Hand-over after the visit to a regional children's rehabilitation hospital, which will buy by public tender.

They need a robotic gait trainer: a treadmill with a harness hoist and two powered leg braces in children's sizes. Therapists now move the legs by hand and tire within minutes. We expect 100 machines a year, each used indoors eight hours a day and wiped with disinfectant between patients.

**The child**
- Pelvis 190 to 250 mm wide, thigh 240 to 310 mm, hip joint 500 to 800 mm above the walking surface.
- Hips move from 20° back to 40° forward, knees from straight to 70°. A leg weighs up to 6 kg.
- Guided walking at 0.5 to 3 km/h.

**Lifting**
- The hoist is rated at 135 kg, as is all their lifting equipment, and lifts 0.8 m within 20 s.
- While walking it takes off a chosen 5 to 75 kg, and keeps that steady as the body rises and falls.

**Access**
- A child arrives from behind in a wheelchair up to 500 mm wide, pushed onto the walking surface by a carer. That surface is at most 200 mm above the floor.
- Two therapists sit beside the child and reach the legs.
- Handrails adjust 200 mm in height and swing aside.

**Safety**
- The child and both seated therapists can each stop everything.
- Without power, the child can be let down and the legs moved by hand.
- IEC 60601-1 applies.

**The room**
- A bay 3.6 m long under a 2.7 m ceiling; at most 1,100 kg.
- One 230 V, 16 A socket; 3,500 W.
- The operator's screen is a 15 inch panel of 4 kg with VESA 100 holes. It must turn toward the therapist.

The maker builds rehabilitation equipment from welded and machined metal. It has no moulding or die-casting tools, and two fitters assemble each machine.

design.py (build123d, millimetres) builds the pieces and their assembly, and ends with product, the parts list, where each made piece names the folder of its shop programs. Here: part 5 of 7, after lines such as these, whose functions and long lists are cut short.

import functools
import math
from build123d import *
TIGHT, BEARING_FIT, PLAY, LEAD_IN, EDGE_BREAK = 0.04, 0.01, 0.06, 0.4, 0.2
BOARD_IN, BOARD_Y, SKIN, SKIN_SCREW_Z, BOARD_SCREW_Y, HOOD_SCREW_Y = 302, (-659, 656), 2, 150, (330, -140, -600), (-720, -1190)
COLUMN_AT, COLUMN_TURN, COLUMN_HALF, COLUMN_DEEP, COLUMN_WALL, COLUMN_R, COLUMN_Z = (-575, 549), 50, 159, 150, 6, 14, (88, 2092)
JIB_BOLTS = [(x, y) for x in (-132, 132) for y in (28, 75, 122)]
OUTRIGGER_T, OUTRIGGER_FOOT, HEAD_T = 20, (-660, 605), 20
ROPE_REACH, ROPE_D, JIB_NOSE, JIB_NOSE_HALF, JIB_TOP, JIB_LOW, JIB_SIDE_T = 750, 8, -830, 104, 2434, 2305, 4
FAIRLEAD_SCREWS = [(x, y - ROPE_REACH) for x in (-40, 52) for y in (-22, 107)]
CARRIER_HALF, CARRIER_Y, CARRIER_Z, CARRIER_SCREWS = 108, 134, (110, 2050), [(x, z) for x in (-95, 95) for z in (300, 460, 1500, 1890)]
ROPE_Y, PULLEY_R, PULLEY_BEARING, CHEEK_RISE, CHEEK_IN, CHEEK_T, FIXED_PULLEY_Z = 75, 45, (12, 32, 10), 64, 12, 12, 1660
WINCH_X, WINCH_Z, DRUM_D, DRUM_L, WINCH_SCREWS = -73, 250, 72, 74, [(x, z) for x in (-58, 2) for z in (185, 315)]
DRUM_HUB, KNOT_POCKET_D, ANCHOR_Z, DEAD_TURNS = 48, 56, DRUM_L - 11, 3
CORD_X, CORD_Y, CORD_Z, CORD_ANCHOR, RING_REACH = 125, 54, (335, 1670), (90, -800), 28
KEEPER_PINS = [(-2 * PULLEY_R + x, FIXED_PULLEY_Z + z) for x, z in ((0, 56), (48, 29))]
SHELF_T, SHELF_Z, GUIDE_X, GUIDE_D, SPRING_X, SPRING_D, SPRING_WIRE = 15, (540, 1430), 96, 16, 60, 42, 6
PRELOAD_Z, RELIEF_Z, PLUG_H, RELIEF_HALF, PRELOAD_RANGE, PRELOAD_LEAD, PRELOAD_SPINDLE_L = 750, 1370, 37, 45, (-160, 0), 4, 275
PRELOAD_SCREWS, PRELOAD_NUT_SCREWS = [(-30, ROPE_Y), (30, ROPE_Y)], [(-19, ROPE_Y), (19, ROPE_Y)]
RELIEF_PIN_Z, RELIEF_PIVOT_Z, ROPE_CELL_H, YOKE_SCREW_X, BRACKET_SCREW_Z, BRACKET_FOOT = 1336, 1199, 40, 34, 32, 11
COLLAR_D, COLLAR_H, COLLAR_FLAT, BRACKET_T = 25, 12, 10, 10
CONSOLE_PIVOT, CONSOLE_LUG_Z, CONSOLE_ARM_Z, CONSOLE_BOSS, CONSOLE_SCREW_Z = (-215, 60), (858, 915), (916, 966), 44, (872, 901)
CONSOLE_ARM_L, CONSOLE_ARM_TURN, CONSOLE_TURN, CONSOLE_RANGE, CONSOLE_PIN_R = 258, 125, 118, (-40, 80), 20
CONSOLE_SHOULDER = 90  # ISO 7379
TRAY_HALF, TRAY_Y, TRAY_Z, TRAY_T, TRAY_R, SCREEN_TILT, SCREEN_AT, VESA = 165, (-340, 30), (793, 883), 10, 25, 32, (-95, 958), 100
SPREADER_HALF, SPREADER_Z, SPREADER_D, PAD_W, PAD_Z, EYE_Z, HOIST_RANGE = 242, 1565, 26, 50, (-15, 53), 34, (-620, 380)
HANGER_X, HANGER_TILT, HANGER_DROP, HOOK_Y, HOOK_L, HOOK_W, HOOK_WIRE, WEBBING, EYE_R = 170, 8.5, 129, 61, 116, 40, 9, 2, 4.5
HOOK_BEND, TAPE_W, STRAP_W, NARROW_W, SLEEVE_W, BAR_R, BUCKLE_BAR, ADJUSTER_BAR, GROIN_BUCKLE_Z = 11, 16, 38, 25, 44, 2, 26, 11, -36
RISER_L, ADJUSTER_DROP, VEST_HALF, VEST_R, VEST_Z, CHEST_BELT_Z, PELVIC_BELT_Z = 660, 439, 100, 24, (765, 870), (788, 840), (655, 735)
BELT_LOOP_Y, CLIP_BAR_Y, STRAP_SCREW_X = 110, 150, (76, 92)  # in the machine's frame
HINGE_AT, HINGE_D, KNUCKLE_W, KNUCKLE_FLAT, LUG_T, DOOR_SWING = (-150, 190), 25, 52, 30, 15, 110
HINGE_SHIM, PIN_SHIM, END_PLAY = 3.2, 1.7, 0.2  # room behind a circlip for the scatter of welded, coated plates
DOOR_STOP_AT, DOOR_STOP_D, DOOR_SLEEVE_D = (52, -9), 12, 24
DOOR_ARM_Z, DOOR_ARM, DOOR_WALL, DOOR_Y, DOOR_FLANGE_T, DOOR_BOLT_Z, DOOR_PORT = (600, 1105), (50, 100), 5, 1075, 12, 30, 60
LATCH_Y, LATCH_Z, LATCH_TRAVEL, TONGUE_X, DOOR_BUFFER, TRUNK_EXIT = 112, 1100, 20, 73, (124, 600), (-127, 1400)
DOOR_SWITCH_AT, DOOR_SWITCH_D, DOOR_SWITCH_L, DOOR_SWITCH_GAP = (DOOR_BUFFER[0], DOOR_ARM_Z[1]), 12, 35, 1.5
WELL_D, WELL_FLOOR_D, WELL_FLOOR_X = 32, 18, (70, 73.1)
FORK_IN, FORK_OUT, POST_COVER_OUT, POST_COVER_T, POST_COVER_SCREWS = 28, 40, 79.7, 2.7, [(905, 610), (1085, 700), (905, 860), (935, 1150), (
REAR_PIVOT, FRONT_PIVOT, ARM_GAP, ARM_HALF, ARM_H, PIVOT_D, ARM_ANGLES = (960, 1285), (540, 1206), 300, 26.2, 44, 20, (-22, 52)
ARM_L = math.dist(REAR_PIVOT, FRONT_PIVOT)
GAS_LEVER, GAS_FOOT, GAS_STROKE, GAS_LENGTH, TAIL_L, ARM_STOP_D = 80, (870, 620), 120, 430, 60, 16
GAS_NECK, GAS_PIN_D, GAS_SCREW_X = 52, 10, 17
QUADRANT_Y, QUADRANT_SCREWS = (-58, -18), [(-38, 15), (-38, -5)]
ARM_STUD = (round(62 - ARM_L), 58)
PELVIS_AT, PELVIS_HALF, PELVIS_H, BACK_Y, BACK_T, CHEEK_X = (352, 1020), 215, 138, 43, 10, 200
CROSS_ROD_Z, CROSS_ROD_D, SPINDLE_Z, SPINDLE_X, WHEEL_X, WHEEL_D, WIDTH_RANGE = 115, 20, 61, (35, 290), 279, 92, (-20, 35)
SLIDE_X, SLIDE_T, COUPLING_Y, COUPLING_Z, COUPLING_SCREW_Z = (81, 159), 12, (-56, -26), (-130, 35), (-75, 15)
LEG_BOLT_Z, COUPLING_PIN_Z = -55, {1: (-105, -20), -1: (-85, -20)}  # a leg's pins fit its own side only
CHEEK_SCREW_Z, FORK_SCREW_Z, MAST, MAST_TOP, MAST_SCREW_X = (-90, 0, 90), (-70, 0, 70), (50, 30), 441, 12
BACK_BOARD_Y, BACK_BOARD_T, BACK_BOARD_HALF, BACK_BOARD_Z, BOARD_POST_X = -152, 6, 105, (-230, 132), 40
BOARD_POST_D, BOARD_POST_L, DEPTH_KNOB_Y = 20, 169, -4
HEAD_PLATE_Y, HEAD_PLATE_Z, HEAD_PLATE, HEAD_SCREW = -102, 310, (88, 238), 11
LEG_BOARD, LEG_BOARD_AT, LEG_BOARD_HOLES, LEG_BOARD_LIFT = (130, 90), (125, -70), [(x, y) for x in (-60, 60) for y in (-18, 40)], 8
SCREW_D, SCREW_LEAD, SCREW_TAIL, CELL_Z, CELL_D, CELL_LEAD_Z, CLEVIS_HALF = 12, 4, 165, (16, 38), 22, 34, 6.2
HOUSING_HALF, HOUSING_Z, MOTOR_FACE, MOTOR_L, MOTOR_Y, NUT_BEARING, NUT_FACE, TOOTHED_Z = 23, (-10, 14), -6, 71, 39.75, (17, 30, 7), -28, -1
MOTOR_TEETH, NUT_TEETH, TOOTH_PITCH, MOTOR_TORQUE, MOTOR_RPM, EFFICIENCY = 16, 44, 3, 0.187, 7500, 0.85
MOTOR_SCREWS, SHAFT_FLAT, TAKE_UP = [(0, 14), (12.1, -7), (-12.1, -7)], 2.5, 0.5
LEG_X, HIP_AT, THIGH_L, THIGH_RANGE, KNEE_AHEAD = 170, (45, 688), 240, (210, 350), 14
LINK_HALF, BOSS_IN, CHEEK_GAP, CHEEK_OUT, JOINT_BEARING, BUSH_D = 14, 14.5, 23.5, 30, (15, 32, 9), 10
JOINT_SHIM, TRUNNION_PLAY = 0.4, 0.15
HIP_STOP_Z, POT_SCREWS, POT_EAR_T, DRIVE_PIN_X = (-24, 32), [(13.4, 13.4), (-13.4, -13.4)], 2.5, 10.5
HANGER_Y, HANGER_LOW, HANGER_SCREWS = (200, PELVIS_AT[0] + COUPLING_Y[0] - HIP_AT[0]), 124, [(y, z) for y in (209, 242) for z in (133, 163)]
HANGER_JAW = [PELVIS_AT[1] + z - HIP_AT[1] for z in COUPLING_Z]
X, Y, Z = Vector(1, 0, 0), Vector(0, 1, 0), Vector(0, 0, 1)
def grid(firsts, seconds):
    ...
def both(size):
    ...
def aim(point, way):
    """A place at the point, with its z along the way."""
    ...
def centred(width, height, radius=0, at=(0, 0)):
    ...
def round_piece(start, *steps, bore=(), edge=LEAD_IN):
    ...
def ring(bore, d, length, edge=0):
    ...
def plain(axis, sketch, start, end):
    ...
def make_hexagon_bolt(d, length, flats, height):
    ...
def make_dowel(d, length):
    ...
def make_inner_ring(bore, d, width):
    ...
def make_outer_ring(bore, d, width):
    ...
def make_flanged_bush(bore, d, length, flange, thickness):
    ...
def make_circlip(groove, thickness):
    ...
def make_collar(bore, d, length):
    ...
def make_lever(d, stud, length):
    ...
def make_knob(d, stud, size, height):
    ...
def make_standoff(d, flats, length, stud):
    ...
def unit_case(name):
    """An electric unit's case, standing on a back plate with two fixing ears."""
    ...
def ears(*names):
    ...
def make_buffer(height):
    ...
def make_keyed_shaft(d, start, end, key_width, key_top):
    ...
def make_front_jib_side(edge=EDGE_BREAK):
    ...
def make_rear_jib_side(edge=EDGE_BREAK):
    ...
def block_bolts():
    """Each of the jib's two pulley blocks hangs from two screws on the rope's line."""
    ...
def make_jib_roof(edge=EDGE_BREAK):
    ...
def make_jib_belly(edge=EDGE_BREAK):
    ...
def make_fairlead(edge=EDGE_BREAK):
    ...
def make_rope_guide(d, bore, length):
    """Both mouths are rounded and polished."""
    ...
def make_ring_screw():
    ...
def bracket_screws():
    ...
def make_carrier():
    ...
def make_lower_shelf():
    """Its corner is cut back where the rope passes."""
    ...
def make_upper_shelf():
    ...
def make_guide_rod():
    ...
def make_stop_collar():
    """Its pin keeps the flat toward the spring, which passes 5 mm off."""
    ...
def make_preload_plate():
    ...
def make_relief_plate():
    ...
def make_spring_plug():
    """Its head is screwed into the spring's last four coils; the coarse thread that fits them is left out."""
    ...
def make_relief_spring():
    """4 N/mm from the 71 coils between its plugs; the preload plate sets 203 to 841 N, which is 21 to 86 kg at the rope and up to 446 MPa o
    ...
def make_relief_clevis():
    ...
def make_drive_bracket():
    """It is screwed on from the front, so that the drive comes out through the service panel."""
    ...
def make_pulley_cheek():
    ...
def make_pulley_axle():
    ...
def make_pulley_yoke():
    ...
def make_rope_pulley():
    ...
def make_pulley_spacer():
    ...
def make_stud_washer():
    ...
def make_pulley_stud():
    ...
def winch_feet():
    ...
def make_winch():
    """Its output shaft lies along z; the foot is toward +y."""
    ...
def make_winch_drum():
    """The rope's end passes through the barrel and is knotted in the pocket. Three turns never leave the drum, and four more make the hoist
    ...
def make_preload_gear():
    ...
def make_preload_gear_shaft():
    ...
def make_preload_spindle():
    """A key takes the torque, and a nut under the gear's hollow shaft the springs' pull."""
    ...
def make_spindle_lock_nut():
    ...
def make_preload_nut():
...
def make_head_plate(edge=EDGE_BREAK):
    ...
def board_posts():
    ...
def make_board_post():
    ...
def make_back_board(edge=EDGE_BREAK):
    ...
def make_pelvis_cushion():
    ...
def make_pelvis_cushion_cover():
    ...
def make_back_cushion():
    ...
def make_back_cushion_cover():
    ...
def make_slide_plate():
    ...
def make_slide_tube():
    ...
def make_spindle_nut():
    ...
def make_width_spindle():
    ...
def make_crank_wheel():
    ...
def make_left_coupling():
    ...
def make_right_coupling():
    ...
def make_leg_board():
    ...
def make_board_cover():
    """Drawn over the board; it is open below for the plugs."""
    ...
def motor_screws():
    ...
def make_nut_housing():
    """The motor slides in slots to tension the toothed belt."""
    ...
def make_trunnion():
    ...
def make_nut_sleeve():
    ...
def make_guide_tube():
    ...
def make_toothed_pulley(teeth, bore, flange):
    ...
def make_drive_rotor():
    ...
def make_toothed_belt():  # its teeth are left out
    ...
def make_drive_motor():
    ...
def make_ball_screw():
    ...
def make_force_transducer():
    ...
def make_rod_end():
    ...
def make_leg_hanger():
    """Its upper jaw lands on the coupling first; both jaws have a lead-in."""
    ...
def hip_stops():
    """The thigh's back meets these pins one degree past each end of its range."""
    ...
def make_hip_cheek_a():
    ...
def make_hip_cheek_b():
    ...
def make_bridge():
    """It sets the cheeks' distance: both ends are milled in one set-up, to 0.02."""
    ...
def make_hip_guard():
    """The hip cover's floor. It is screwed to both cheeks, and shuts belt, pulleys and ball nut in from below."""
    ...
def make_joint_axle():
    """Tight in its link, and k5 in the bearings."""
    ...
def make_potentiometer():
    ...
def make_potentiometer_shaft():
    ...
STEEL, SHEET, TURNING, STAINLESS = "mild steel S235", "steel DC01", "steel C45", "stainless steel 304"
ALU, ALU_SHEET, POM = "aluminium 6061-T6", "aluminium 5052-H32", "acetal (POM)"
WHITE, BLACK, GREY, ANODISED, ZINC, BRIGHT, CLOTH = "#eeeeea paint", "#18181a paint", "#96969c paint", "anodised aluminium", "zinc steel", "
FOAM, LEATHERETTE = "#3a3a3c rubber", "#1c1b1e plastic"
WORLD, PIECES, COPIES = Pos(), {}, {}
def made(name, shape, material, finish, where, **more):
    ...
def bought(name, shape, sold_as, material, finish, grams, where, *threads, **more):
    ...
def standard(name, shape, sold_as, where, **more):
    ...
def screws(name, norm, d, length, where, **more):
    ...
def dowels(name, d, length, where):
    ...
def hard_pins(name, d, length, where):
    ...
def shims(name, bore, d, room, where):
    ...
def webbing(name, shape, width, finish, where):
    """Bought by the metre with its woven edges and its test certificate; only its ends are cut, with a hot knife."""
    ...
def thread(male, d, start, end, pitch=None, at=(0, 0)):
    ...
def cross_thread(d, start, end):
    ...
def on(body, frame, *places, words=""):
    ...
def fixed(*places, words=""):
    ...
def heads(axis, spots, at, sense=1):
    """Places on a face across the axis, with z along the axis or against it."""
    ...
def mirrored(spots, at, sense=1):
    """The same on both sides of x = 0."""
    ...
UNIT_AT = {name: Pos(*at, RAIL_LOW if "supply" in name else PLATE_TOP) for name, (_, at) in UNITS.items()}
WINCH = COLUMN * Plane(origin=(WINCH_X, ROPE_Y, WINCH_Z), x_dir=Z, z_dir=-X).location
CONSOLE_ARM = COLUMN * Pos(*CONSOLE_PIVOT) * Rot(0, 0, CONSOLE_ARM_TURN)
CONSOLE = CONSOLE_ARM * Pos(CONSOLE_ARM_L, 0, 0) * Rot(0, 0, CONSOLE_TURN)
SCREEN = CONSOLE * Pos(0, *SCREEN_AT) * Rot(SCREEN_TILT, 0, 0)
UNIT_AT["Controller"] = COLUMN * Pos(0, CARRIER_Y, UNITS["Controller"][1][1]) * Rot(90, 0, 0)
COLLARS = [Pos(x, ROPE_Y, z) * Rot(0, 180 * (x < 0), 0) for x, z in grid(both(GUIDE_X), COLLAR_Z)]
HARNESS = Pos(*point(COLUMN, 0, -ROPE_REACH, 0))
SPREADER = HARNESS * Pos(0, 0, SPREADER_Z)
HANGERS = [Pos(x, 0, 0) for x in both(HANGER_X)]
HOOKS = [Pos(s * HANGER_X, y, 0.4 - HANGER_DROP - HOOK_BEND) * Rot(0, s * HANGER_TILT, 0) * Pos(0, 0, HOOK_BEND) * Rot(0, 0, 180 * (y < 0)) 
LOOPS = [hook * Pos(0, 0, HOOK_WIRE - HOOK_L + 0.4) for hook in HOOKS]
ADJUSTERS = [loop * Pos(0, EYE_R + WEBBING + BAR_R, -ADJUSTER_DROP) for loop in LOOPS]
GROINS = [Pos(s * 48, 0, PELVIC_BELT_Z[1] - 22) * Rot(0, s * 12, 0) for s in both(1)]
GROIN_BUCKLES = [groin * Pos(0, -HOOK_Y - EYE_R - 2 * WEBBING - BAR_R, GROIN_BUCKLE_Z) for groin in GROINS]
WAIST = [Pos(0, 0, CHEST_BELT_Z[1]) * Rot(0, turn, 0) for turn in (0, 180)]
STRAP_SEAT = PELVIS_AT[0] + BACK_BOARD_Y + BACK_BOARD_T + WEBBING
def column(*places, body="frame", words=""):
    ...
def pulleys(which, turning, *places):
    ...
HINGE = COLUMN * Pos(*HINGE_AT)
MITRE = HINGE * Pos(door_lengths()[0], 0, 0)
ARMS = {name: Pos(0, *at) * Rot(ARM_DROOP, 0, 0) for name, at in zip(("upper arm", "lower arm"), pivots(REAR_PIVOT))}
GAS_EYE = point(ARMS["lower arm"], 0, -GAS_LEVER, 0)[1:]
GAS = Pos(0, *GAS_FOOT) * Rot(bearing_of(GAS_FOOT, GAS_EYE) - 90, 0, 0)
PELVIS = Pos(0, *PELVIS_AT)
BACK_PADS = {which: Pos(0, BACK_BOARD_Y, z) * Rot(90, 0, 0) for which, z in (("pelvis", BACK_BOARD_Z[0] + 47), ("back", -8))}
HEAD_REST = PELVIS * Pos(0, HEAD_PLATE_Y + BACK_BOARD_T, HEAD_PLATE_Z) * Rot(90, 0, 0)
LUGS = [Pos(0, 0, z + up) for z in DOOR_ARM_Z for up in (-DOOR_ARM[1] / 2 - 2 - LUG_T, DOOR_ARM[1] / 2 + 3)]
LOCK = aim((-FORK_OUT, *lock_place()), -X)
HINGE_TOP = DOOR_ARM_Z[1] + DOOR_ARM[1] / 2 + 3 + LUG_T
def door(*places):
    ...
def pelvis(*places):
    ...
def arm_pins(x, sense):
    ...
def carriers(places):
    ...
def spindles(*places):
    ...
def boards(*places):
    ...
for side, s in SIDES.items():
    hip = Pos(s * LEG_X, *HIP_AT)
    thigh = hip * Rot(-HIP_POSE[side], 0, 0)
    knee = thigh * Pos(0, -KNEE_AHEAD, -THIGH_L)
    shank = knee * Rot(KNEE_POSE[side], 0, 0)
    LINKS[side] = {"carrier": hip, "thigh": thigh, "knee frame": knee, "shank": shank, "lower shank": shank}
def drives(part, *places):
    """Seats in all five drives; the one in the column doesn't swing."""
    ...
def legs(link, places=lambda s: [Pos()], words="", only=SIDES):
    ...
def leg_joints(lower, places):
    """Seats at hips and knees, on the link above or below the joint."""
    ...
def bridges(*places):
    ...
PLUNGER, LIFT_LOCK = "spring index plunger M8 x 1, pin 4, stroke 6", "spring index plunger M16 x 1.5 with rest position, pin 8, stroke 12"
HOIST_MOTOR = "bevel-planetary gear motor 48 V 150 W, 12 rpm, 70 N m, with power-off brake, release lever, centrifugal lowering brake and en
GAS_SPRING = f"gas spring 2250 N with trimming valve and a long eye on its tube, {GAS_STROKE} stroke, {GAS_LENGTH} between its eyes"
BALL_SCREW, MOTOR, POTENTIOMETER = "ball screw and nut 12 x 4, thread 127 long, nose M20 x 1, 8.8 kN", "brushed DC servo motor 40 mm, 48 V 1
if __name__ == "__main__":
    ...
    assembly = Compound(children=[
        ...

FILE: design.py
        *made("Front jib side", make_front_jib_side(), STEEL, WHITE, column()),  # Front jib side
        *made("Rear jib side", make_rear_jib_side(), STEEL, WHITE, column()),  # Rear jib side
        *made("Jib roof", make_jib_roof(), STEEL, WHITE, column()),  # Jib roof
        *made("Jib belly", make_jib_belly(), STEEL, WHITE, column()),  # Jib belly
        *made("Fairlead", make_fairlead(), STEEL, WHITE, column(Pos(0, 0, JIB_LOW - JIB_SIDE_T))),  # Fairlead
        *bought("Rope guide", make_rope_guide(20, 10, 6), "screw-in fairlead M20 x 1.5, bore 10, polished", "stainless steel", BRIGHT, 22, column(aim((0, -ROPE_REACH, JIB_LOW - JIB_SIDE_T - 5), -Z)), thread(True, 20, 0, -6, 1.5)),  # Rope guide
        *bought("Cord guide", make_rope_guide(16, 8, 20), "screw-in fairlead M16 x 1.5, bore 8, polished", "stainless steel", BRIGHT, 30, column(aim((COLUMN_HALF, CORD_Y, CORD_Z[1]), X)), thread(True, 16, 0, -20, 1.5)),  # Cord guide
        *bought("Cord ring", make_ring_screw(), "ring screw M6 x 6 with long neck, eye 12", "stainless steel", BRIGHT, 18, column(Pos(COLUMN_HALF - COLUMN_WALL, CORD_Y, CORD_Z[0] + 8) * Rot(0, -90, 0), words="column") + column(Pos(*CORD_ANCHOR, JIB_LOW - JIB_SIDE_T) * Rot(180, 0, 90), words="jib"), thread(True, 6, 0, -6)),  # Cord ring
        *screws("Fairlead screw", "ISO7380", 4, 10, column(*heads("z", FAIRLEAD_SCREWS, JIB_LOW - JIB_SIDE_T - 5, -1))),  # Fairlead screw
        *screws("Jib bolt", "ISO4762", 12, 40, column(*heads("z", JIB_BOLTS, COLUMN_Z[1] - HEAD_T, -1))),  # Jib bolt
        # Weight support
        *made("Carrier", make_carrier(), STEEL, GREY, column()),  # Carrier
        *screws("Carrier screw", "ISO7380", 8, 16, column(*heads("y", CARRIER_SCREWS, COLUMN_DEEP))),  # Carrier screw
        *made("Lower shelf", make_lower_shelf(), STEEL, GREY, column(Pos(0, 0, SHELF_Z[0]))),  # Lower shelf
        *made("Upper shelf", make_upper_shelf(), STEEL, GREY, column(Pos(0, 0, SHELF_Z[1]))),  # Upper shelf
        *made("Guide rod", make_guide_rod(), "hardened shaft steel", "chrome", column(*[Pos(x, ROPE_Y, SHELF_Z[0] + SHELF_T) for x in both(GUIDE_X)])),  # Guide rod
        *screws("Guide rod screw", "ISO4762", 8, 30, column(*heads("z", grid(both(GUIDE_X), [ROPE_Y]), SHELF_Z[0], -1), *heads("z", grid(both(GUIDE_X), [ROPE_Y]), SHELF_Z[1] + SHELF_T))),  # Guide rod screw
        *made("Stop collar", make_stop_collar(), TURNING, "blackened steel", column(*COLLARS)),  # Stop collar
        *dowels("Collar pin", 5, 24, column(*[collar * aim((0, 12, 0), -Y) for collar in COLLARS])),  # Collar pin
        *made("Preload plate", make_preload_plate(), STEEL, ZINC, column(Pos(0, 0, PRELOAD_Z), body="preload")),  # Preload plate
        *made("Relief plate", make_relief_plate(), ALU, ANODISED, column(Pos(0, 0, RELIEF_Z), body="relief")),  # Relief plate
        *bought("Guide bush", ring(GUIDE_D + PLAY, GUIDE_D + 2, SHELF_T), "wrapped PTFE bush 16 x 18 x 15", "bronze", "bronze", 6, [seat for body, z in (("preload", PRELOAD_Z), ("relief", RELIEF_Z)) for seat in column(*[Pos(x, ROPE_Y, z) for x in both(GUIDE_X)], body=body)]),  # Guide bush
        *bought("Spring plug", make_spring_plug(), "screw-in end plug for tension springs 42 x 6, gripping 4 coils, M8 inside", "steel C45", ZINC, 215, column(*heads("z", grid(both(SPRING_X), [ROPE_Y]), PRELOAD_Z + SHELF_T), body="preload") + column(*heads("z", grid(both(SPRING_X), [ROPE_Y]), RELIEF_Z, -1), body="relief"), thread(False, 8, 0, 18)),  # Spring plug
        *screws("Plug screw", "ISO4762", 8, 30, column(*heads("z", grid(both(SPRING_X), [ROPE_Y]), PRELOAD_Z, -1), body="preload") + column(*heads("z", grid(both(SPRING_X), [ROPE_Y]), RELIEF_Z + SHELF_T), body="relief")),  # Plug screw
        *made("Relief spring", make_relief_spring(), "spring steel", "blackened steel", column(*[Pos(x, ROPE_Y, PRELOAD_Z + SHELF_T + PLUG_H) for x in both(SPRING_X)], body="preload")),  # Relief spring
        *bought("Preload gear", make_preload_gear(), "worm gear motor 48 V 60 W, 150 rpm, 3 N m, with thrust bearings and encoder", "aluminium", "grey paint", 1900, column(Pos(0, ROPE_Y, SHELF_Z[0])), *[thread(False, 8, 0, -18, at=(x, 0)) for x, _ in PRELOAD_SCREWS]),  # Preload gear
        *bought("Preload gear shaft", make_preload_gear_shaft(), "worm gear motor 48 V 60 W, 150 rpm, 3 N m, with thrust bearings and encoder", "steel", "steel", 130, column(Pos(0, ROPE_Y, SHELF_Z[0] - 50), body="preload spindle")),  # Preload gear shaft
        *screws("Preload gear screw", "ISO4762", 8, 30, column(*heads("z", PRELOAD_SCREWS, SHELF_Z[0] + SHELF_T))),  # Preload gear screw
        *bought("Preload spindle", make_preload_spindle(), f"lead screw Tr16 x 4 x {PRELOAD_SPINDLE_L} with keyed end and flanged nut", "steel C45", "steel", 480, column(Pos(0, ROPE_Y, SHELF_Z[0]), body="preload spindle"), thread(True, 10, -49, -66), thread(True, 16, 8, PRELOAD_SPINDLE_L, PRELOAD_LEAD)),  # Preload spindle
        *standard("Spindle washer", ring(10.5, 20, 2), "ISO7089 M10", column(aim((0, ROPE_Y, SHELF_Z[0] - 50), -Z), body="preload spindle")),  # Spindle washer
        *standard("Spindle lock nut", make_spindle_lock_nut(), "ISO7040 M10", column(aim((0, ROPE_Y, SHELF_Z[0] - 52), -Z), body="preload spindle")),  # Spindle lock nut
        *bought("Preload nut", make_preload_nut(), f"lead screw Tr16 x 4 x {PRELOAD_SPINDLE_L} with keyed end and flanged nut", "bronze", "bronze", 210, column(Pos(0, ROPE_Y, PRELOAD_Z + SHELF_T), body="preload"), thread(False, 16, -22, 10, PRELOAD_LEAD)),  # Preload nut
        *screws("Preload nut screw", "ISO4762", 5, 20, column(*heads("z", PRELOAD_NUT_SCREWS, PRELOAD_Z + SHELF_T + 10), body="preload")),  # Preload nut screw
        *made("Relief clevis", make_relief_clevis(), ALU, ANODISED, column(Pos(0, ROPE_Y, RELIEF_PIN_Z), body="relief")),  # Relief clevis
        *made("Drive bracket", make_drive_bracket(), STEEL, ZINC, column(*[Pos(x, ROPE_Y, RELIEF_PIVOT_Z) for x in both(CHEEK_GAP + BRACKET_T / 2)])),  # Drive bracket
        *screws("Bracket screw", "ISO4762", 6, 20, column(*heads("y", bracket_screws(), CARRIER_Y - BRACKET_FOOT, -1))),  # Bracket screw
        *bought("Rope transducer", round_piece(-30, (12, 0), (36, ROPE_CELL_H), (12, ROPE_CELL_H + 12)), "force transducer 5 kN with two M12 studs", "stainless steel", BRIGHT, 280, column(Pos(0, ROPE_Y, RELIEF_Z + SHELF_T), body="relief"), thread(True, 12, 0, -30), thread(True, 12, ROPE_CELL_H, ROPE_CELL_H + 12)),  # Rope transducer
        *made("Pulley yoke", make_pulley_yoke(), STEEL, ZINC, pulleys("moving root tip", False, Pos(0, -CHEEK_RISE, 0) * Rot(-90, 0, 0))),  # Pulley yoke
        *screws("Block bolt", "ISO7380", 8, 16, column(*heads("z", block_bolts(), JIB_TOP + COLUMN_WALL))),  # Block bolt
        *made("Pulley cheek", make_pulley_cheek(), STEEL, ZINC, pulleys("moving root tip", False, Pos(0, 0, CHEEK_IN), Pos(0, 0, -CHEEK_IN - CHEEK_T))),  # Pulley cheek
        *made("Pulley spacer", make_pulley_spacer(), TURNING, ZINC, pulleys("moving root tip", False, Pos(0, 0, 5), aim((0, 0, -5), -Z))),  # Pulley spacer
        *made("Pulley axle", make_pulley_axle(), TURNING, "blackened steel", pulleys("moving root tip", False, Pos(0, 0, CHEEK_IN + CHEEK_T))),  # Pulley axle
        *bought("Pulley circlip", make_circlip(11.5, 1), "shaft circlip DIN 471 12 x 1", "spring steel", "blackened steel", 0.5, pulleys("moving root tip", False, aim((0, 0, -CHEEK_IN - CHEEK_T - 0.2), -Z)), flexible=True),  # Pulley circlip
        *dowels("Rope keeper", 8, 80, column(*heads("y", KEEPER_PINS, COLUMN_DEEP - COLUMN_WALL, -1))),  # Rope keeper
        *made("Pulley stud", make_pulley_stud(), STEEL, GREY, pulleys("fixed", False, Pos(0, 0, ROPE_Y - CARRIER_Y))),  # Pulley stud
        *screws("Stud screw", "ISO4762", 6, 12, pulleys("fixed", False, Pos(0, 0, 7))),  # Stud screw
        *made("Stud washer", make_stud_washer(), TURNING, ZINC, pulleys("fixed", False, Pos(0, 0, 5))),  # Stud washer
        *made("Rope pulley", make_rope_pulley(), ALU, ANODISED, pulleys("fixed moving root tip", True)),  # Rope pulley
        *standard("Pulley bearing inner", make_inner_ring(*PULLEY_BEARING), "BEARING 6201", pulleys("fixed moving root tip", False, Pos(0, 0, -5))),  # Pulley bearing inner
        *standard("Pulley bearing outer", make_outer_ring(*PULLEY_BEARING), "BEARING 6201", pulleys("fixed moving root tip", True, Pos(0, 0, -5))),  # Pulley bearing outer
        *bought("Winch", make_winch(), HOIST_MOTOR, "aluminium", "grey paint", 5500, fixed(WINCH), *[cross_thread(8, (x, CARRIER_Y - ROPE_Y, z), (x, CARRIER_Y - ROPE_Y - 12, z)) for x, z in winch_feet()]),  # Winch
        *bought("Winch shaft", make_keyed_shaft(20, -60, DRUM_HUB + 2, 6, 12.5), HOIST_MOTOR, "steel C45", "steel", 320, on("drum", WINCH)),  # Winch shaft
        *made("Winch drum", make_winch_drum(), ALU, ANODISED, on("drum", WINCH * Pos(0, 0, 2))),  # Winch drum
        *screws("Winch screw", "ISO7380", 8, 30, column(*heads("y", WINCH_SCREWS, COLUMN_DEEP))),  # Winch screw
        *bought("Controller", unit_case("Controller"), "real-time motion controller 24 V with three 48 V servo amplifiers, fused outputs, brake chopper, gauge and switch inputs, CAN and two-channel stop relay", "aluminium", "dark grey paint", 1300, fixed(UNIT_AT["Controller"])),  # Controller
        *screws("Unit screw", "ISO4762", 4, 10, column(*heads("y", ears("Controller"), CARRIER_Y - 2, -1))),  # Unit screw
        # Console
        *made("Console lug", make_console_lug(), ALU, WHITE, column(Pos(*CONSOLE_PIVOT))),  # Console lug
        *screws("Console lug screw", "ISO4762", 8, 20, column(*heads("x", grid([CONSOLE_PIVOT[1]], CONSOLE_SCREW_Z), COLUMN_WALL - COLUMN_HALF))),  # Console lug screw
        *bought("Console pivot", make_console_pivot(), "shoulder screw ISO 7379 16 x 90, M12, 12.9", "alloy steel 42CrMo4", "blackened steel", 190, column(Pos(*CONSOLE_PIVOT, CONSOLE_ARM_Z[1])), thread(True, 12, -CONSOLE_SHOULDER, -CONSOLE_SHOULDER - 18)),  # Console pivot
        *bought("Friction washer", ring(16.3, 31.5, 1), "disc spring DIN 2093 C 31.5, pressed from 1.85 to 1", "spring steel", "blackened steel", 6, column(Pos(*CONSOLE_PIVOT, CONSOLE_LUG_Z[1]))),  # Friction washer
        *hard_pins("Console pin", 6, 20, column(Pos(CONSOLE_PIVOT[0] + CONSOLE_PIN_R, CONSOLE_PIVOT[1], CONSOLE_LUG_Z[1] - 14))),  # Console pin
        *made("Console arm", make_console_arm(), ALU, WHITE, on("console", CONSOLE_ARM)),  # Console arm
        *made("Console spacer", make_console_spacer(), ALU, WHITE, on("console", CONSOLE * Pos(0, 0, TRAY_Z[1]))),  # Console spacer
        *made("Tray top", make_tray_top(), ALU_SHEET, WHITE, on("console", CONSOLE)),  # Tray top
        *made("Tray wall", make_tray_wall(), ALU_SHEET, WHITE, on("console", CONSOLE, *[Pos(0, sum(TRAY_Y) / 2, 0) * Rot(0, 0, a) for a in (0, 180)])),  # Tray wall
        *screws("Tray screw", "ISO4762", 12, 60, on("console", CONSOLE * aim((0, 0, TRAY_Z[1] - TRAY_T), -Z))),  # Tray screw
        *made("Screen stand", make_screen_stand(), ALU_SHEET, WHITE, on("console", SCREEN)),  # Screen stand
        *bought("Touch screen", make_touch_screen(), "panel computer 24 V with 15 inch touch screen, VESA 100", "ABS", "#eeeeea plastic", 3600, on("console", SCREEN), *[thread(False, 4, 0, 10, at=at) for at in grid(both(VESA / 2), both(VESA / 2))]),  # Touch screen
        *bought("Screen glass", plain("z", centred(290, 220), 38, 40), "panel computer 24 V with 15 inch touch screen, VESA 100", "glass", "#14161c plastic", 320, on("console", SCREEN)),  # Screen glass
        *standard("Screen bolt", make_hexagon_bolt(4, 10, 7, 2.8), "ISO4017 M4x10", on("console", SCREEN, *heads("z", grid(both(VESA / 2), both(VESA / 2)), -SKIN, -1))),  # Screen bolt
        # Spreader and harness
        *made("Spreader tube", make_spreader_tube(), "structural steel S355", BLACK, on("spreader", SPREADER * Rot(0, 90, 0))),  # Spreader tube
        *made("Spreader eye", make_spreader_eye(), STEEL, BLACK, on("spreader", SPREADER, Pos(), Rot(0, 0, 180))),  # Spreader eye
        *made("Rope thimble", make_rope_thimble(), STEEL, BLACK, on("spreader", SPREADER * aim((0, 0, EYE_Z), X))),  # Rope thimble
        *made("Strap keeper", make_strap_keeper(), STEEL, BLACK, on("spreader", SPREADER, *HANGERS)),  # Strap keeper
        *webbing("Hanger strap", make_hanger_strap(), TAPE_W, CLOTH, on("spreader", SPREADER, *HANGERS)),  # Hanger strap
        *made("Hanger sleeve", make_hanger_sleeve(), "fabric", CLOTH, on("spreader", SPREADER, *HANGERS)),  # Hanger sleeve
        *made("Spreader pad", make_spreader_pad(), "foam", FOAM, on("spreader", SPREADER, Pos(), Rot(0, 0, 180))),  # Spreader pad
        *made("Pad end", make_pad_end(), "foam", FOAM, on("spreader", SPREADER, Pos(), Rot(0, 0, 180))),  # Pad end
        *made("Spreader cover", make_spreader_cover(), "fabric", LEATHERETTE, on("spreader", SPREADER)),  # Spreader cover
        *made("Cover end", make_cover_end(), "fabric", LEATHERETTE, on("spreader", SPREADER, Pos(), Rot(0, 0, 180))),  # Cover end
        *webbing("Riser loop", make_riser_loop(), TAPE_W, CLOTH, on("spreader", SPREADER, *LOOPS)),  # Riser loop
        *bought("Snap hook", make_snap_hook(), "oval snap hook 116 x 9, 22 kN", "steel", "chrome", 125, on("spreader", SPREADER, *HOOKS)),  # Snap hook
        *webbing("Riser", make_riser(), STRAP_W, CLOTH, on("spreader", SPREADER, *[place * Pos(0, 0, ADJUSTER_BAR) * Rot(0, 180, 0) for place in ADJUSTERS])),  # Riser
        *bought("Strap adjuster", make_strap_adjuster(), "strap adjuster clip for 38 mm webbing, 15 kN", "steel", "chrome", 16, on("spreader", SPREADER, *ADJUSTERS)),  # Strap adjuster
        *webbing("Harness strap", make_harness_strap(), STRAP_W, CLOTH, on("spreader", SPREADER, *[place * Pos(0, 0, -ADJUSTER_BAR) for place in ADJUSTERS])),  # Harness strap
        *made("Vest", make_vest(), "fabric", CLOTH, on("spreader", HARNESS)),  # Vest
        *webbing("Chest belt", make_chest_belt(), STRAP_W, "#2b2a2e fabric", on("spreader", HARNESS, *[Pos(0, 0, z) for z in CHEST_BELT_Z])),  # Chest belt
        *made("Pelvic belt", make_pelvic_belt(), "fabric", CLOTH, on("spreader", HARNESS)),  # Pelvic belt
        *webbing("Groin strap", make_groin_strap(), STRAP_W, "#2b2a2e fabric", on("spreader", HARNESS, *GROINS)),  # Groin strap
        *webbing("Buckle tab", make_buckle_tab(), STRAP_W, "#2b2a2e fabric", on("spreader", HARNESS, *[place * Pos(0, 0, BUCKLE_BAR) * Rot(0, 180, 0) for place in GROIN_BUCKLES])),  # Buckle tab
        *bought("Buckle", make_buckle(), "side release buckle clip with ladder lock for 38 mm webbing", "acetal (POM)", "black plastic", 18, on("spreader", HARNESS, *[Pos(0, -HOOK_Y - EYE_R - 2 * WEBBING - BAR_R, z) * Rot(0, 90, 0) for z in CHEST_BELT_Z], *GROIN_BUCKLES)),  # Buckle
        *made("Belt loop", make_belt_loop(), "fabric", CLOTH, on("spreader", Pos(HARNESS.position.X, 0, 0), *WAIST)),  # Belt loop
        # Door and back post
        *made("Stop lug", make_stop_lug(), STEEL, WHITE, on("frame", HINGE, LUGS[0])),  # Stop lug
        *made("Hinge lug", make_hinge_lug(), STEEL, WHITE, on("frame", HINGE, *LUGS[1:])),  # Hinge lug

        *made("Hinge shaft", make_hinge_shaft(), TURNING, ZINC, on("frame", HINGE * Pos(0, 0, HINGE_TOP))),  # Hinge shaft
        *shims("Hinge shim", HINGE_D, 35, HINGE_SHIM, on("frame", HINGE * aim((0, 0, HINGE_TOP - hinge_length()), -Z))),  # Hinge shim
        *bought("Hinge circlip", make_circlip(23.9, 1.2), "shaft circlip DIN 471 25 x 1.2", "spring steel", "blackened steel", 2, on("frame", HINGE * aim((0, 0, HINGE_TOP - hinge_length() - HINGE_SHIM), -Z)), flexible=True),  # Hinge circlip
        *made("Door knuckle", make_door_knuckle(), STEEL, WHITE, door(*[HINGE * Pos(0, 0, z) for z in DOOR_ARM_Z])),  # Door knuckle
        *bought("Hinge bush", make_flanged_bush(HINGE_D, HINGE_D + 3, 22, 35, 2), "flanged plain bush 25 x 28 x 22", "bronze", "bronze", 30, door(*[HINGE * aim((0, 0, z + up), Z * up) for z in DOOR_ARM_Z for up in both(DOOR_ARM[1] / 2)])),  # Hinge bush
        *made("Long door arm", make_long_door_arm(), STEEL, WHITE, door(*[MITRE * Pos(0, 0, z) * Rot(0, 180, 0) for z in DOOR_ARM_Z])),  # Long door arm
        *made("Short door arm", make_short_door_arm(), STEEL, WHITE, door(*[MITRE * Pos(0, 0, z) * Rot(0, 0, -COLUMN_TURN) for z in DOOR_ARM_Z])),  # Short door arm
        *made("Door flange", make_door_flange(), STEEL, WHITE, door(*[Pos(-FORK_OUT, DOOR_Y, z) for z in DOOR_ARM_Z])),  # Door flange
        *hard_pins("Door stop pin", DOOR_STOP_D, 120, door(HINGE * aim((*DOOR_STOP_AT, DOOR_ARM_Z[0] + DOOR_ARM[1] / 2), -Z))),  # Door stop pin
        *bought("Door stop sleeve", ring(DOOR_STOP_D - 0.4, DOOR_SLEEVE_D, 16), "hollow rubber spring 24 x 11.6 x 16", "rubber", "black rubber", 7, door(HINGE * aim((*DOOR_STOP_AT, DOOR_ARM_Z[0] - DOOR_ARM[1] / 2 - 1), -Z))),  # Door stop sleeve
        *made("Door tongue", make_door_tongue(), STEEL, WHITE, column(Pos(TONGUE_X, LATCH_Y, LATCH_Z), body="door")),  # Door tongue
        *made("Latch guide", make_latch_guide(), STEEL, GREY, column(Pos(TONGUE_X - 1.5, LATCH_Y, LATCH_Z))),  # Latch guide
        *bought("Latch housing", make_latch_housing(), "spring index bolt M16, pin 10 x 245, with ball knob", "steel", BRIGHT, 35, column(aim((-COLUMN_HALF, LATCH_Y, LATCH_Z), -X)), thread(True, 16, 0, -15, 1.5)),  # Latch housing
        *bought("Latch bolt", make_latch_bolt(), "spring index bolt M16, pin 10 x 245, with ball knob", "steel", "blackened steel", 190, column(aim((-COLUMN_HALF, LATCH_Y, LATCH_Z), -X), body="latch")),  # Latch bolt
        *bought("Door buffer", make_buffer(HINGE_AT[1] - DOOR_ARM[0] / 2 - COLUMN_DEEP + 1), "rubber buffer type B 30 x 16, M8, 40 Shore", "rubber", "black rubber", 30, column(*heads("y", [DOOR_BUFFER], COLUMN_DEEP)), thread(True, 8, 0, -8)),  # Door buffer
        *bought("Door switch", make_door_switch(), "inductive proximity switch M12 x 1 x 35, flush, range 2, PNP normally open, 24 V, with lead", "brass", "chrome", 25, column(*heads("y", [DOOR_SWITCH_AT], HINGE_AT[1] - DOOR_ARM[0] / 2 - DOOR_SWITCH_GAP)), thread(True, DOOR_SWITCH_D, 0, -DOOR_SWITCH_L, 1)),  # Door switch
        *bought("Door switch nut", make_door_switch_nut(), "thin lock nut M12 x 1 for proximity switches", "brass", "chrome", 4, column(*heads("y", [DOOR_SWITCH_AT], COLUMN_DEEP)), thread(False, DOOR_SWITCH_D, 0, 4, 1)),  # Door switch nut
        *made("Back post plate", make_back_post_plate(), STEEL, WHITE, door(*[Pos(x, 0, 0) for x in both(FORK_IN + 6)])),  # Back post plate
        *made("Back post spine", make_back_post_spine(), STEEL, WHITE, door()),  # Back post spine
        *made("Back post apron", make_back_post_apron(), STEEL, WHITE, door()),  # Back post apron
        *made("Bolt sleeve", make_bolt_sleeve(), STEEL, WHITE, door(*heads("x", door_bolts(), -FORK_IN))),  # Bolt sleeve
        *screws("Door bolt", "ISO4762", 12, 100, door(*heads("x", door_bolts(), FORK_OUT))),  # Door bolt
        *dowels("Arm stop", ARM_STOP_D, 2 * FORK_OUT, door(*heads("x", arm_stops(), -FORK_OUT))),  # Arm stop
        *bought("Cover standoff", make_standoff(5, 10, WELL_FLOOR_X[0] - FORK_OUT, 8), "hexagon standoff M5 x 30, male and female", "steel", ZINC, 20, door(*mirrored(POST_COVER_SCREWS, FORK_OUT)), thread(True, 5, 0, -8), thread(False, 5, 30, 20)),  # Cover standoff
        *made("Left post cover", make_left_post_cover(), "ABS", "#eeeeea plastic", door()),  # Left post cover
        *made("Right post cover", make_right_post_cover(), "ABS", "#eeeeea plastic", door()),  # Right post cover
        *screws("Post cover screw", "ISO7380", 5, 10, door(*mirrored(POST_COVER_SCREWS, WELL_FLOOR_X[1])), finish=ZINC),  # Post cover screw
        # Parallelogram
        *made("Upper arm", make_upper_arm(), ALU, WHITE, on("upper arm", ARMS["upper arm"])),  # Upper arm
        *made("Lock quadrant", make_lock_quadrant(), STEEL, ZINC, on("upper arm", ARMS["upper arm"])),  # Lock quadrant
        *screws("Quadrant screw", "ISO10642", 6, 20, on("upper arm", ARMS["upper arm"], *heads("x", QUADRANT_SCREWS, -ARM_HALF, -1))),  # Quadrant screw
        *bought("Arm stud", round_piece(-11, (6, 0), (8, 16), (13, 21.5)), "shoulder screw 8 x 16, M6", "steel", ZINC, 14, on("upper arm", ARMS["upper arm"], *heads("x", [ARM_STUD], ARM_HALF)), thread(True, 6, 0, -11)),  # Arm stud
        *bought("Lock body", make_lock_body(), LIFT_LOCK, "steel", ZINC, 115, door(LOCK), thread(True, 16, 0, -12, 1.5)),  # Lock body
        *bought("Lock pin", make_lock_pin(), LIFT_LOCK, "steel", "blackened steel", 45, on("lift lock", LOCK)),  # Lock pin
        *made("Lower arm", make_lower_arm(), ALU, WHITE, on("lower arm", ARMS["lower arm"])),  # Lower arm
        *bought("Arm bush", make_flanged_bush(PIVOT_D + 0.03, PIVOT_D + 3, 21.5, 30, 1.5), "flanged plain bush 20 x 23 x 21.5", "bronze", "bronze", 22, [seat for name in ARMS for seat in on(name, ARMS[name], *mirrored([(0, 0), (-ARM_L, 0)], ARM_HALF))]),  # Arm bush
        *made("Pivot pin", make_pivot_pin(), STAINLESS, BRIGHT, arm_pins(FORK_OUT, 1)),  # Pivot pin
        *shims("Pivot shim", PIVOT_D, 28, PIN_SHIM, arm_pins(-FORK_OUT, -1)),  # Pivot shim
        *bought("Pivot circlip", make_circlip(19, 1.2), "shaft circlip DIN 471 20 x 1.2", "spring steel", "blackened steel", 1.3, arm_pins(-FORK_OUT - PIN_SHIM, -1), flexible=True),  # Pivot circlip
        *bought("Gas spring", make_gas_spring(), GAS_SPRING, "mild steel S235", "black paint", 340, on("gas tube", GAS * Pos(0, 0, math.dist(GAS_FOOT, GAS_EYE)) * Rot(180, 0, 0))),  # Gas spring
        *bought("Gas spring rod", make_gas_spring_rod(), GAS_SPRING, "steel", "chrome", 242, on("gas rod", GAS * Rot(180, 0, 0))),  # Gas spring rod
        *made("Gas foot pin", make_gas_foot_pin(), "alloy steel 42CrMo4", "blackened steel", door(*heads("x", [GAS_FOOT], FORK_OUT))),  # Gas foot pin
        *shims("Gas pin shim", GAS_PIN_D, 16, PIN_SHIM, door(*heads("x", [GAS_FOOT], -FORK_OUT, -1))),  # Gas pin shim
        *bought("Gas pin circlip", make_circlip(9.6, 1), "shaft circlip DIN 471 10 x 1", "spring steel", "blackened steel", 0.4, door(*heads("x", [GAS_FOOT], -FORK_OUT - PIN_SHIM, -1)), flexible=True),  # Gas pin circlip
        *made("Eye spacer", make_eye_spacer(), POM, "white plastic", door(*mirrored([GAS_FOOT], FORK_IN, -1))),  # Eye spacer
        *bought("Gas eye pin", make_dowel(GAS_PIN_D - BEARING_FIT, 50), "hardened pin 10 g6 x 50", "bearing steel 100Cr6", "steel", 31, on("lower arm", ARMS["lower arm"], *heads("x", [(-GAS_LEVER, 0)], -25))),  # Gas eye pin
        *screws("Eye pin screw", "ISO4026", 6, 12, on("lower arm", ARMS["lower arm"], *heads("z", [(GAS_SCREW_X, -GAS_LEVER)], -GAS_PIN_D / 2 - 12, -1))),  # Eye pin screw
        # Pelvis frame
        *made("Pelvis plate", make_pelvis_plate(), ALU, ANODISED, pelvis()),  # Pelvis plate
        *made("Fork plate", make_fork_plate(), ALU, ANODISED, pelvis(*[Pos(x, 0, 0) for x in both(FORK_IN + 6)])),  # Fork plate
        *screws("Fork side screw", "ISO7380", 5, 10, pelvis(*mirrored(fork_side_screws(), FORK_OUT)), finish=ZINC),  # Fork side screw
        *screws("Fork screw", "ISO4762", 6, 25, pelvis(*heads("y", grid(both(FORK_IN + 6), FORK_SCREW_Z), BACK_Y, -1))),  # Fork screw
        *made("Pelvis cheek", make_pelvis_cheek(), ALU, ANODISED, pelvis(*[Pos(x, 0, 0) for x in both((CHEEK_X + PELVIS_HALF) / 2)])),  # Pelvis cheek
        *screws("Pelvis cheek screw", "ISO4762", 6, 25, pelvis(*heads("y", grid(both((CHEEK_X + PELVIS_HALF) / 2), CHEEK_SCREW_Z), BACK_Y + BACK_T))),  # Pelvis cheek screw
        *made("Cross rod", make_cross_rod(), "hardened shaft steel", "chrome", pelvis(*heads("x", grid([0], both(CROSS_ROD_Z)), 0))),  # Cross rod
        *screws("Rod set screw", "ISO4026", 8, 12, pelvis(*heads("z", grid(both((CHEEK_X + PELVIS_HALF) / 2), [0]), CROSS_ROD_Z + CROSS_ROD_D / 2 + 12))),  # Rod set screw
        *bought("Ball knob", make_ball_knob(), "ball knob 32 on a stud M8 x 32", "bakelite", "black plastic", 36, pelvis(*heads("z", grid(both((CHEEK_X + PELVIS_HALF) / 2), [0]), -CROSS_ROD_Z - CROSS_ROD_D / 2, -1)), thread(True, 8, 0, 30)),  # Ball knob
        *made("Mast", make_mast(), "aluminium 6063-T6", ANODISED, pelvis(Pos(0, BACK_Y - MAST[1] / 2, 0))),  # Mast
        *bought("Mast plug", make_mast_plug(), "ribbed plug for tube 50 x 30 x 4", "HDPE", "black plastic", 9, pelvis(Pos(0, BACK_Y - MAST[1] / 2, MAST_TOP))),  # Mast plug
        *made("Rod block", make_rod_block(), ALU, ANODISED, pelvis(Pos(0, 0, CROSS_ROD_Z), Rot(0, 180, 0) * Pos(0, 0, CROSS_ROD_Z))),  # Rod block
        *screws("Mast screw", "ISO4762", 8, 60, pelvis(*heads("y", grid(both(MAST_SCREW_X), both(CROSS_ROD_Z - 26)), -8, -1))),  # Mast screw
        *made("Board post", make_board_post(), ALU, ANODISED, pelvis(*heads("y", board_posts(), BACK_BOARD_Y + BACK_BOARD_T, -1))),  # Board post
        *bought("Depth knob", make_knob(6, 12, 25, 18), "star knob 25, M6 x 12", "PA6", "black plastic", 10, pelvis(*heads("z", grid(both(BOARD_POST_X), [DEPTH_KNOB_Y]), 26 - CROSS_ROD_Z + BOARD_POST_D / 2 + 12)), thread(True, 6, 0, -12)),  # Depth knob
        *made("Back board", make_back_board(), ALU_SHEET, BLACK, pelvis()),  # Back board
        *screws("Back board screw", "ISO10642", 6, 16, pelvis(*heads("y", board_posts(), BACK_BOARD_Y, -1))),  # Back board screw
        *made("Pelvis cushion", make_pelvis_cushion(), "foam", FOAM, pelvis(BACK_PADS["pelvis"])),  # Pelvis cushion
        *made("Pelvis cushion cover", make_pelvis_cushion_cover(), "fabric", "#232228 plastic", pelvis(BACK_PADS["pelvis"])),  # Pelvis cushion cover
        *made("Back cushion", make_back_cushion(), "foam", FOAM, pelvis(BACK_PADS["back"])),  # Back cushion
        *made("Back cushion cover", make_back_cushion_cover(), "fabric", "#232228 plastic", pelvis(BACK_PADS["back"])),  # Back cushion cover
        *made("Pelvis strap", make_pelvis_strap(), "fabric", CLOTH, on("pelvis", WORLD, *WAIST)),  # Pelvis strap
        *bought("Pelvis clip", make_pelvis_clip(), "snap hook with strap clip for 25 mm webbing", "steel", "chrome", 22, on("pelvis", WORLD, *[place * Pos(BACK_BOARD_HALF + WEBBING + BAR_R, CLIP_BAR_Y, 0) for place in WAIST])),  # Pelvis clip
        *made("Strap plate", make_strap_plate(), STAINLESS, BRIGHT, on("pelvis", Pos(0, STRAP_SEAT, 0), *WAIST)),  # Strap plate
        *screws("Strap screw", "ISO7380", 4, 10, on("pelvis", WORLD, *[place * head for place in WAIST for head in heads("y", grid(STRAP_SCREW_X, [0]), STRAP_SEAT + SKIN)])),  # Strap screw
        *made("Head bar", make_head_bar(), ALU, ANODISED, on("pelvis", HEAD_REST)),  # Head bar
        *made("Head plate", make_head_plate(), ALU_SHEET, BLACK, on("pelvis", HEAD_REST)),  # Head plate
        *screws("Head plate screw", "ISO10642", 4, 16, on("pelvis", HEAD_REST, *heads("z", grid(both(HEAD_SCREW), both(HEAD_SCREW)), BACK_BOARD_T)), finish=ZINC),  # Head plate screw
        *bought("Rivet nut", round_piece(-11, (9, 0), (12, 1), bore=[(6, 1)], edge=0), "knurled rivet nut M6", "steel", ZINC, 3.5, pelvis(aim((MAST[0] / 2, BACK_Y - MAST[1] / 2, HEAD_PLATE_Z), X)), thread(False, 6, 1, -11)),  # Rivet nut
        *bought("Head lever", make_lever(6, 16, 45), "clamping lever M6 x 16, lever 45 mm", "zinc", BLACK, 37, pelvis(Pos(28.45, BACK_Y - MAST[1] / 2, HEAD_PLATE_Z) * Rot(0, 90, 130)), thread(True, 6, 0, -16)),  # Head lever
        *made("Slide plate", make_slide_plate(), ALU, ANODISED, carriers(lambda s: [Pos(s * x, 0, 0) for x in SLIDE_X])),  # Slide plate
        *made("Slide tube", make_slide_tube(), ALU, ANODISED, carriers(lambda s: heads("x", grid([0], both(CROSS_ROD_Z)), s * sum(SLIDE_X) / 2, s))),  # Slide tube
        *bought("Slide bush", ring(CROSS_ROD_D + PLAY, 23, 20), "wrapped PTFE bush 20 x 23 x 20", "bronze", "bronze", 15, carriers(lambda s: [place for x, out in ((SLIDE_X[0] + 14, -s), (SLIDE_X[1] - 14, s)) for place in heads("x", grid([0], both(CROSS_ROD_Z)), s * x, out)])),  # Slide bush
        *made("Spindle nut", make_spindle_nut(), "phosphor bronze", "bronze", carriers(lambda s: heads("x", [(0, SPINDLE_Z)], s * (SLIDE_X[0] + SLIDE_T / 2), s)), threads=[thread(False, 16, -SLIDE_T, 14)]),  # Spindle nut
        *made("Left coupling", make_left_coupling(), ALU, ANODISED, on("left carrier", PELVIS)),  # Left coupling
        *made("Right coupling", make_right_coupling(), ALU, ANODISED, on("right carrier", PELVIS)),  # Right coupling
        *screws("Coupling screw", "ISO4762", 6, 35, carriers(lambda s: heads("y", grid([s * x for x in SLIDE_X], COUPLING_SCREW_Z), COUPLING_Y[0] + 7, -1))),  # Coupling screw
        *made("Width spindle", make_width_spindle(), "stainless steel 303", BRIGHT, spindles(), threads=[thread(True, 16, SPINDLE_X[0], CHEEK_X - 12)]),  # Width spindle
        *bought("Spindle bush", ring(12, 14, 15), "wrapped PTFE bush 12 x 14 x 15", "bronze", "bronze", 4, pelvis(*mirrored([(0, SPINDLE_Z)], CHEEK_X))),  # Spindle bush
        *bought("Spindle collar", make_collar(12, 20, 8), "slim set collar 12 x 20 x 8, M4", "steel", BRIGHT, 12, spindles(Pos(0, 0, PELVIS_HALF + 0.1)), cross_thread(4, (0, -10, 4), (0, -6, 4))),  # Spindle collar
        *screws("Collar screw", "ISO4026", 4, 5, spindles(aim((0, -11 + TIGHT / 2, PELVIS_HALF + 4.1), -Y))),  # Collar screw
        *bought("Crank wheel", make_crank_wheel(), "two-spoke handwheel 92 with handle, bore 12", "PA6", "black plastic", 110, spindles(Pos(0, 0, WHEEL_X))),  # Crank wheel
        *dowels("Wheel pin", 4, 24, spindles(aim((-12, 0, WHEEL_X - 15), X))),  # Wheel pin
        *bought("Board standoff", make_standoff(3, 5.5, LEG_BOARD_LIFT, 6), "hexagon standoff M3 x 8, male and female", "brass", "brass", 1.6, boards(*heads("z", LEG_BOARD_HOLES, -LEG_BOARD_LIFT)), thread(True, 3, 0, -6), thread(False, 3, 8, 2)),  # Board standoff
        *made("Leg board", make_leg_board(), "FR4", "green", boards()),  # Leg board
        *bought("Board spacer", make_standoff(3, 5.5, 20, 6), "hexagon standoff M3 x 20, male and female", "brass", "brass", 4, boards(*heads("z", LEG_BOARD_HOLES, 1.6)), thread(True, 3, 0, -6), thread(False, 3, 20, 14)),  # Board spacer
        *made("Board cover", make_board_cover(), "PA12", WHITE, boards()),  # Board cover
        *screws("Board cover screw", "ISO7380", 3, 6, boards(*heads("z", LEG_BOARD_HOLES, 23.6))),  # Board cover screw
        # Linear drives
        *made("Nut housing", make_nut_housing(), ALU, ANODISED, drives("drive"), threads=[thread(False, 32, HOUSING_Z[1], NUT_BEARING[2] - 0.4, 1)]),  # Nut housing
        *made("Trunnion", make_trunnion(), "alloy steel 42CrMo4", "blackened steel", drives("drive", *mirrored([(0, 0)], HOUSING_HALF))),  # Trunnion
        *made("Guide tube", make_guide_tube(), ALU, ANODISED, drives("drive"), threads=[thread(True, 32, NUT_BEARING[2], 15, 1)]),  # Guide tube
        *bought("Nut bearing outer", make_outer_ring(17, 30, 14), "matched pair of angular contact bearings 7903 DB, 17 x 30 x 14", "bearing steel", "steel", 22, drives("drive", Pos(0, 0, -NUT_BEARING[2]))),  # Nut bearing outer
        *bought("Nut bearing inner", make_inner_ring(17, 30, 14), "matched pair of angular contact bearings 7903 DB, 17 x 30 x 14", "bearing steel", "steel", 12, drives("nut", Pos(0, 0, -NUT_BEARING[2]))),  # Nut bearing inner
        *made("Nut sleeve", make_nut_sleeve(), TURNING, "blackened steel", drives("nut"), threads=[thread(True, 17, 6, 14, 1), thread(False, 20, NUT_FACE, NUT_FACE + 10, 1)]),  # Nut sleeve
        *bought("Lock nut", ring(17, 24, 5, 0.5), "slim lock nut M17 x 1", "steel", "steel", 9, drives("nut", Pos(0, 0, NUT_BEARING[2])), thread(False, 17, 0, 5, 1)),  # Lock nut
        *bought("Nut pulley", make_toothed_pulley(NUT_TEETH, 26, 34), "timing pulley HTD 3M, 44 teeth, 9 mm belt, bore 26 H7, tapped M3", "aluminium", "aluminium", 24, drives("nut", Pos(0, 0, TOOTHED_Z)), cross_thread(3, (20, 0, 0), (13, 0, 0))),  # Nut pulley
        *bought("Ball nut", round_piece(-22, (24, 0), (20, 8), bore=[(SCREW_D + 0.06, 8)]), BALL_SCREW, "bearing steel", "grey steel", 68, drives("nut", Pos(0, 0, NUT_FACE)), thread(True, 20, 0, 8, 1)),  # Ball nut
        *bought("Ball screw", make_ball_screw(), BALL_SCREW, "bearing steel", "bright steel", 105, drives("screw"), thread(True, 8, CELL_Z[1], CELL_Z[1] - 9, 1)),  # Ball screw
        *bought("Force transducer", make_force_transducer(), "in-line force transducer 3 kN, M8 x 1 at both ends, cable outlet angled at 45 degrees", "stainless steel", BRIGHT, 50, drives("screw"), thread(False, 8, CELL_Z[0], CELL_Z[0] + 10.5, 1), thread(False, 8, CELL_Z[1], CELL_Z[1] - 10, 1)),  # Force transducer
        *made("Rod end", make_rod_end(), "alloy steel 42CrMo4", "blackened steel", drives("screw"), threads=[thread(True, 8, CELL_Z[0] + 1.6, CELL_Z[0] + 9.8, 1)]),  # Rod end
        *bought("Rod end bush", ring(8 + TIGHT, BUSH_D, 12), "wrapped PTFE bush 8 x 10 x 12", "bronze", "bronze", 2.4, drives("screw", aim((-6, 0, 0), X))),  # Rod end bush
        *bought("Drive motor", make_drive_motor(), MOTOR, "steel", "black paint", 480, drives("drive", Pos(0, MOTOR_Y, MOTOR_FACE)), *[thread(False, 3, 0, 6, at=at) for at in MOTOR_SCREWS]),  # Drive motor
        *bought("Drive rotor", make_drive_rotor(), MOTOR, "steel", "steel", 18, drives("rotor", Pos(0, MOTOR_Y, MOTOR_FACE))),  # Drive rotor
        *screws("Motor screw", "ISO7380", 3, 8, drives("drive", *heads("z", motor_screws(), HOUSING_Z[0], -1))),  # Motor screw
        *bought("Motor pulley", make_toothed_pulley(MOTOR_TEETH, 6, 18), "timing pulley HTD 3M, 16 teeth, 9 mm belt, bore 6, tapped M3", "aluminium", "aluminium", 6, drives("rotor", Pos(0, MOTOR_Y, TOOTHED_Z)), cross_thread(3, (7, 0, 0), (3, 0, 0))),  # Motor pulley
        *screws("Pulley set screw", "ISO4026", 3, 3, drives("rotor", aim((SHAFT_FLAT + 3, MOTOR_Y, TOOTHED_Z), X)) + drives("nut", aim((16 - TIGHT / 2, 0, TOOTHED_Z), X))),  # Pulley set screw
        *bought("Toothed belt", make_toothed_belt(), "timing belt HTD 174-3M-9", "rubber", "black rubber", 3.5, drives("drive", Pos(0, 0, TOOTHED_Z)), flexible=True),  # Toothed belt
        *hard_pins("Lever pin", 8, 2 * LINK_HALF, leg_joints(1, lambda s, pin: heads("x", [pin], -LINK_HALF)) + column(aim((-LINK_HALF, ROPE_Y, RELIEF_PIN_Z), X), body="relief")),  # Lever pin
        # Hips and knees
        *made("Leg hanger", make_leg_hanger(), ALU, ANODISED, legs("carrier")),  # Leg hanger
        *dowels("Coupling pin", 10, 40, carriers(lambda s: heads("y", grid([s * LEG_X], COUPLING_PIN_Z[s]), COUPLING_Y[0] - 26))),  # Coupling pin
        *bought("Hanger lever", make_lever(8, 30, 63), "clamping lever M8 x 30, lever 63 mm", "zinc", BLACK, 72, legs("carrier", lambda s: [Pos(0, HANGER_Y[1] + 15, HANGER_JAW[1] + 18) * Rot(0, 0, 90 - 90 * s)]), thread(True, 8, 0, -30)),  # Hanger lever
        *screws("Leg bolt", "ISO4762", 8, 65, legs("carrier", lambda s: heads("y", [(0, HANGER_JAW[0] + LEG_BOLT_Z - COUPLING_Z[0])], HANGER_Y[0], -1))),  # Leg bolt
        *hard_pins("Hip stop", 10, 2 * CHEEK_OUT, legs("carrier", lambda s: heads("x", hip_stops(), -s * CHEEK_OUT, s))),  # Hip stop
        *made("Hip cheek A", make_hip_cheek_a(), ALU, ANODISED, legs("carrier")),  # Hip cheek A
        *made("Hip cheek B", make_hip_cheek_b(), ALU, ANODISED, legs("carrier")),  # Hip cheek B
        *screws("Hanger screw", "ISO4762", 8, 20, legs("carrier", lambda s: mirrored(HANGER_SCREWS, CHEEK_OUT))),  # Hanger screw
        *made("Bridge", make_bridge(), ALU, ANODISED, bridges(Pos())),  # Bridge
        *screws("Bridge screw", "ISO7380", 4, 12, bridges(*mirrored([(0, 0)], CHEEK_OUT))),  # Bridge screw
        *standard("Joint bearing outer", make_outer_ring(*JOINT_BEARING), "BEARING 6002", leg_joints(0, lambda s, _: mirrored([(0, 0)], BOSS_IN))),  # Joint bearing outer
        *standard("Joint bearing inner", make_inner_ring(*JOINT_BEARING), "BEARING 6002", leg_joints(1, lambda s, _: mirrored([(0, 0)], BOSS_IN))),  # Joint bearing inner
        *bought("Trunnion bush", ring(8, BUSH_D, 6), "wrapped PTFE bush 8 x 10 x 6", "bronze", "bronze", 1.2, leg_joints(0, lambda s, pivot: mirrored([pivot], CHEEK_GAP))),  # Trunnion bush
        *made("Joint axle", make_joint_axle(), "alloy steel 42CrMo4", "blackened steel", leg_joints(1, lambda s, _: [aim((0, 0, 0), X * s)])),  # Joint axle
        *bought("Joint shim", ring(15.1, 20, JOINT_SHIM), "shim ring 15 x 20 x 0.4", "steel", "steel", 0.4, leg_joints(1, lambda s, _: mirrored([(0, 0)], LINK_HALF))),  # Joint shim
        *bought("Potentiometer", make_potentiometer(), POTENTIOMETER, "aluminium", "#2a4a9a paint", 14, leg_joints(0, lambda s, _: [Plane((0, 0, 0), x_dir=(0, *POT_SCREWS[0]), z_dir=X * s).location])),  # Potentiometer
        *screws("Potentiometer screw", "ISO7380", 3, 6, leg_joints(0, lambda s, _: heads("x", POT_SCREWS, s * (CHEEK_OUT + POT_EAR_T), s))),  # Potentiometer screw
        *dowels("Drive pin", 3, 14, leg_joints(1, lambda s, _: [aim((0, 0, 0), X * s) * aim((-7, 0, DRIVE_PIN_X), X)])),  # Drive pin
        *bought("Potentiometer shaft", make_potentiometer_shaft(), POTENTIOMETER, "stainless steel", BRIGHT, 4, leg_joints(1, lambda s, _: [aim((0, 0, 0), X * s)])),  # Potentiometer shaft
        *made("Hip guard", make_hip_guard(), "PA12", WHITE, legs("carrier")),  # Hip guard
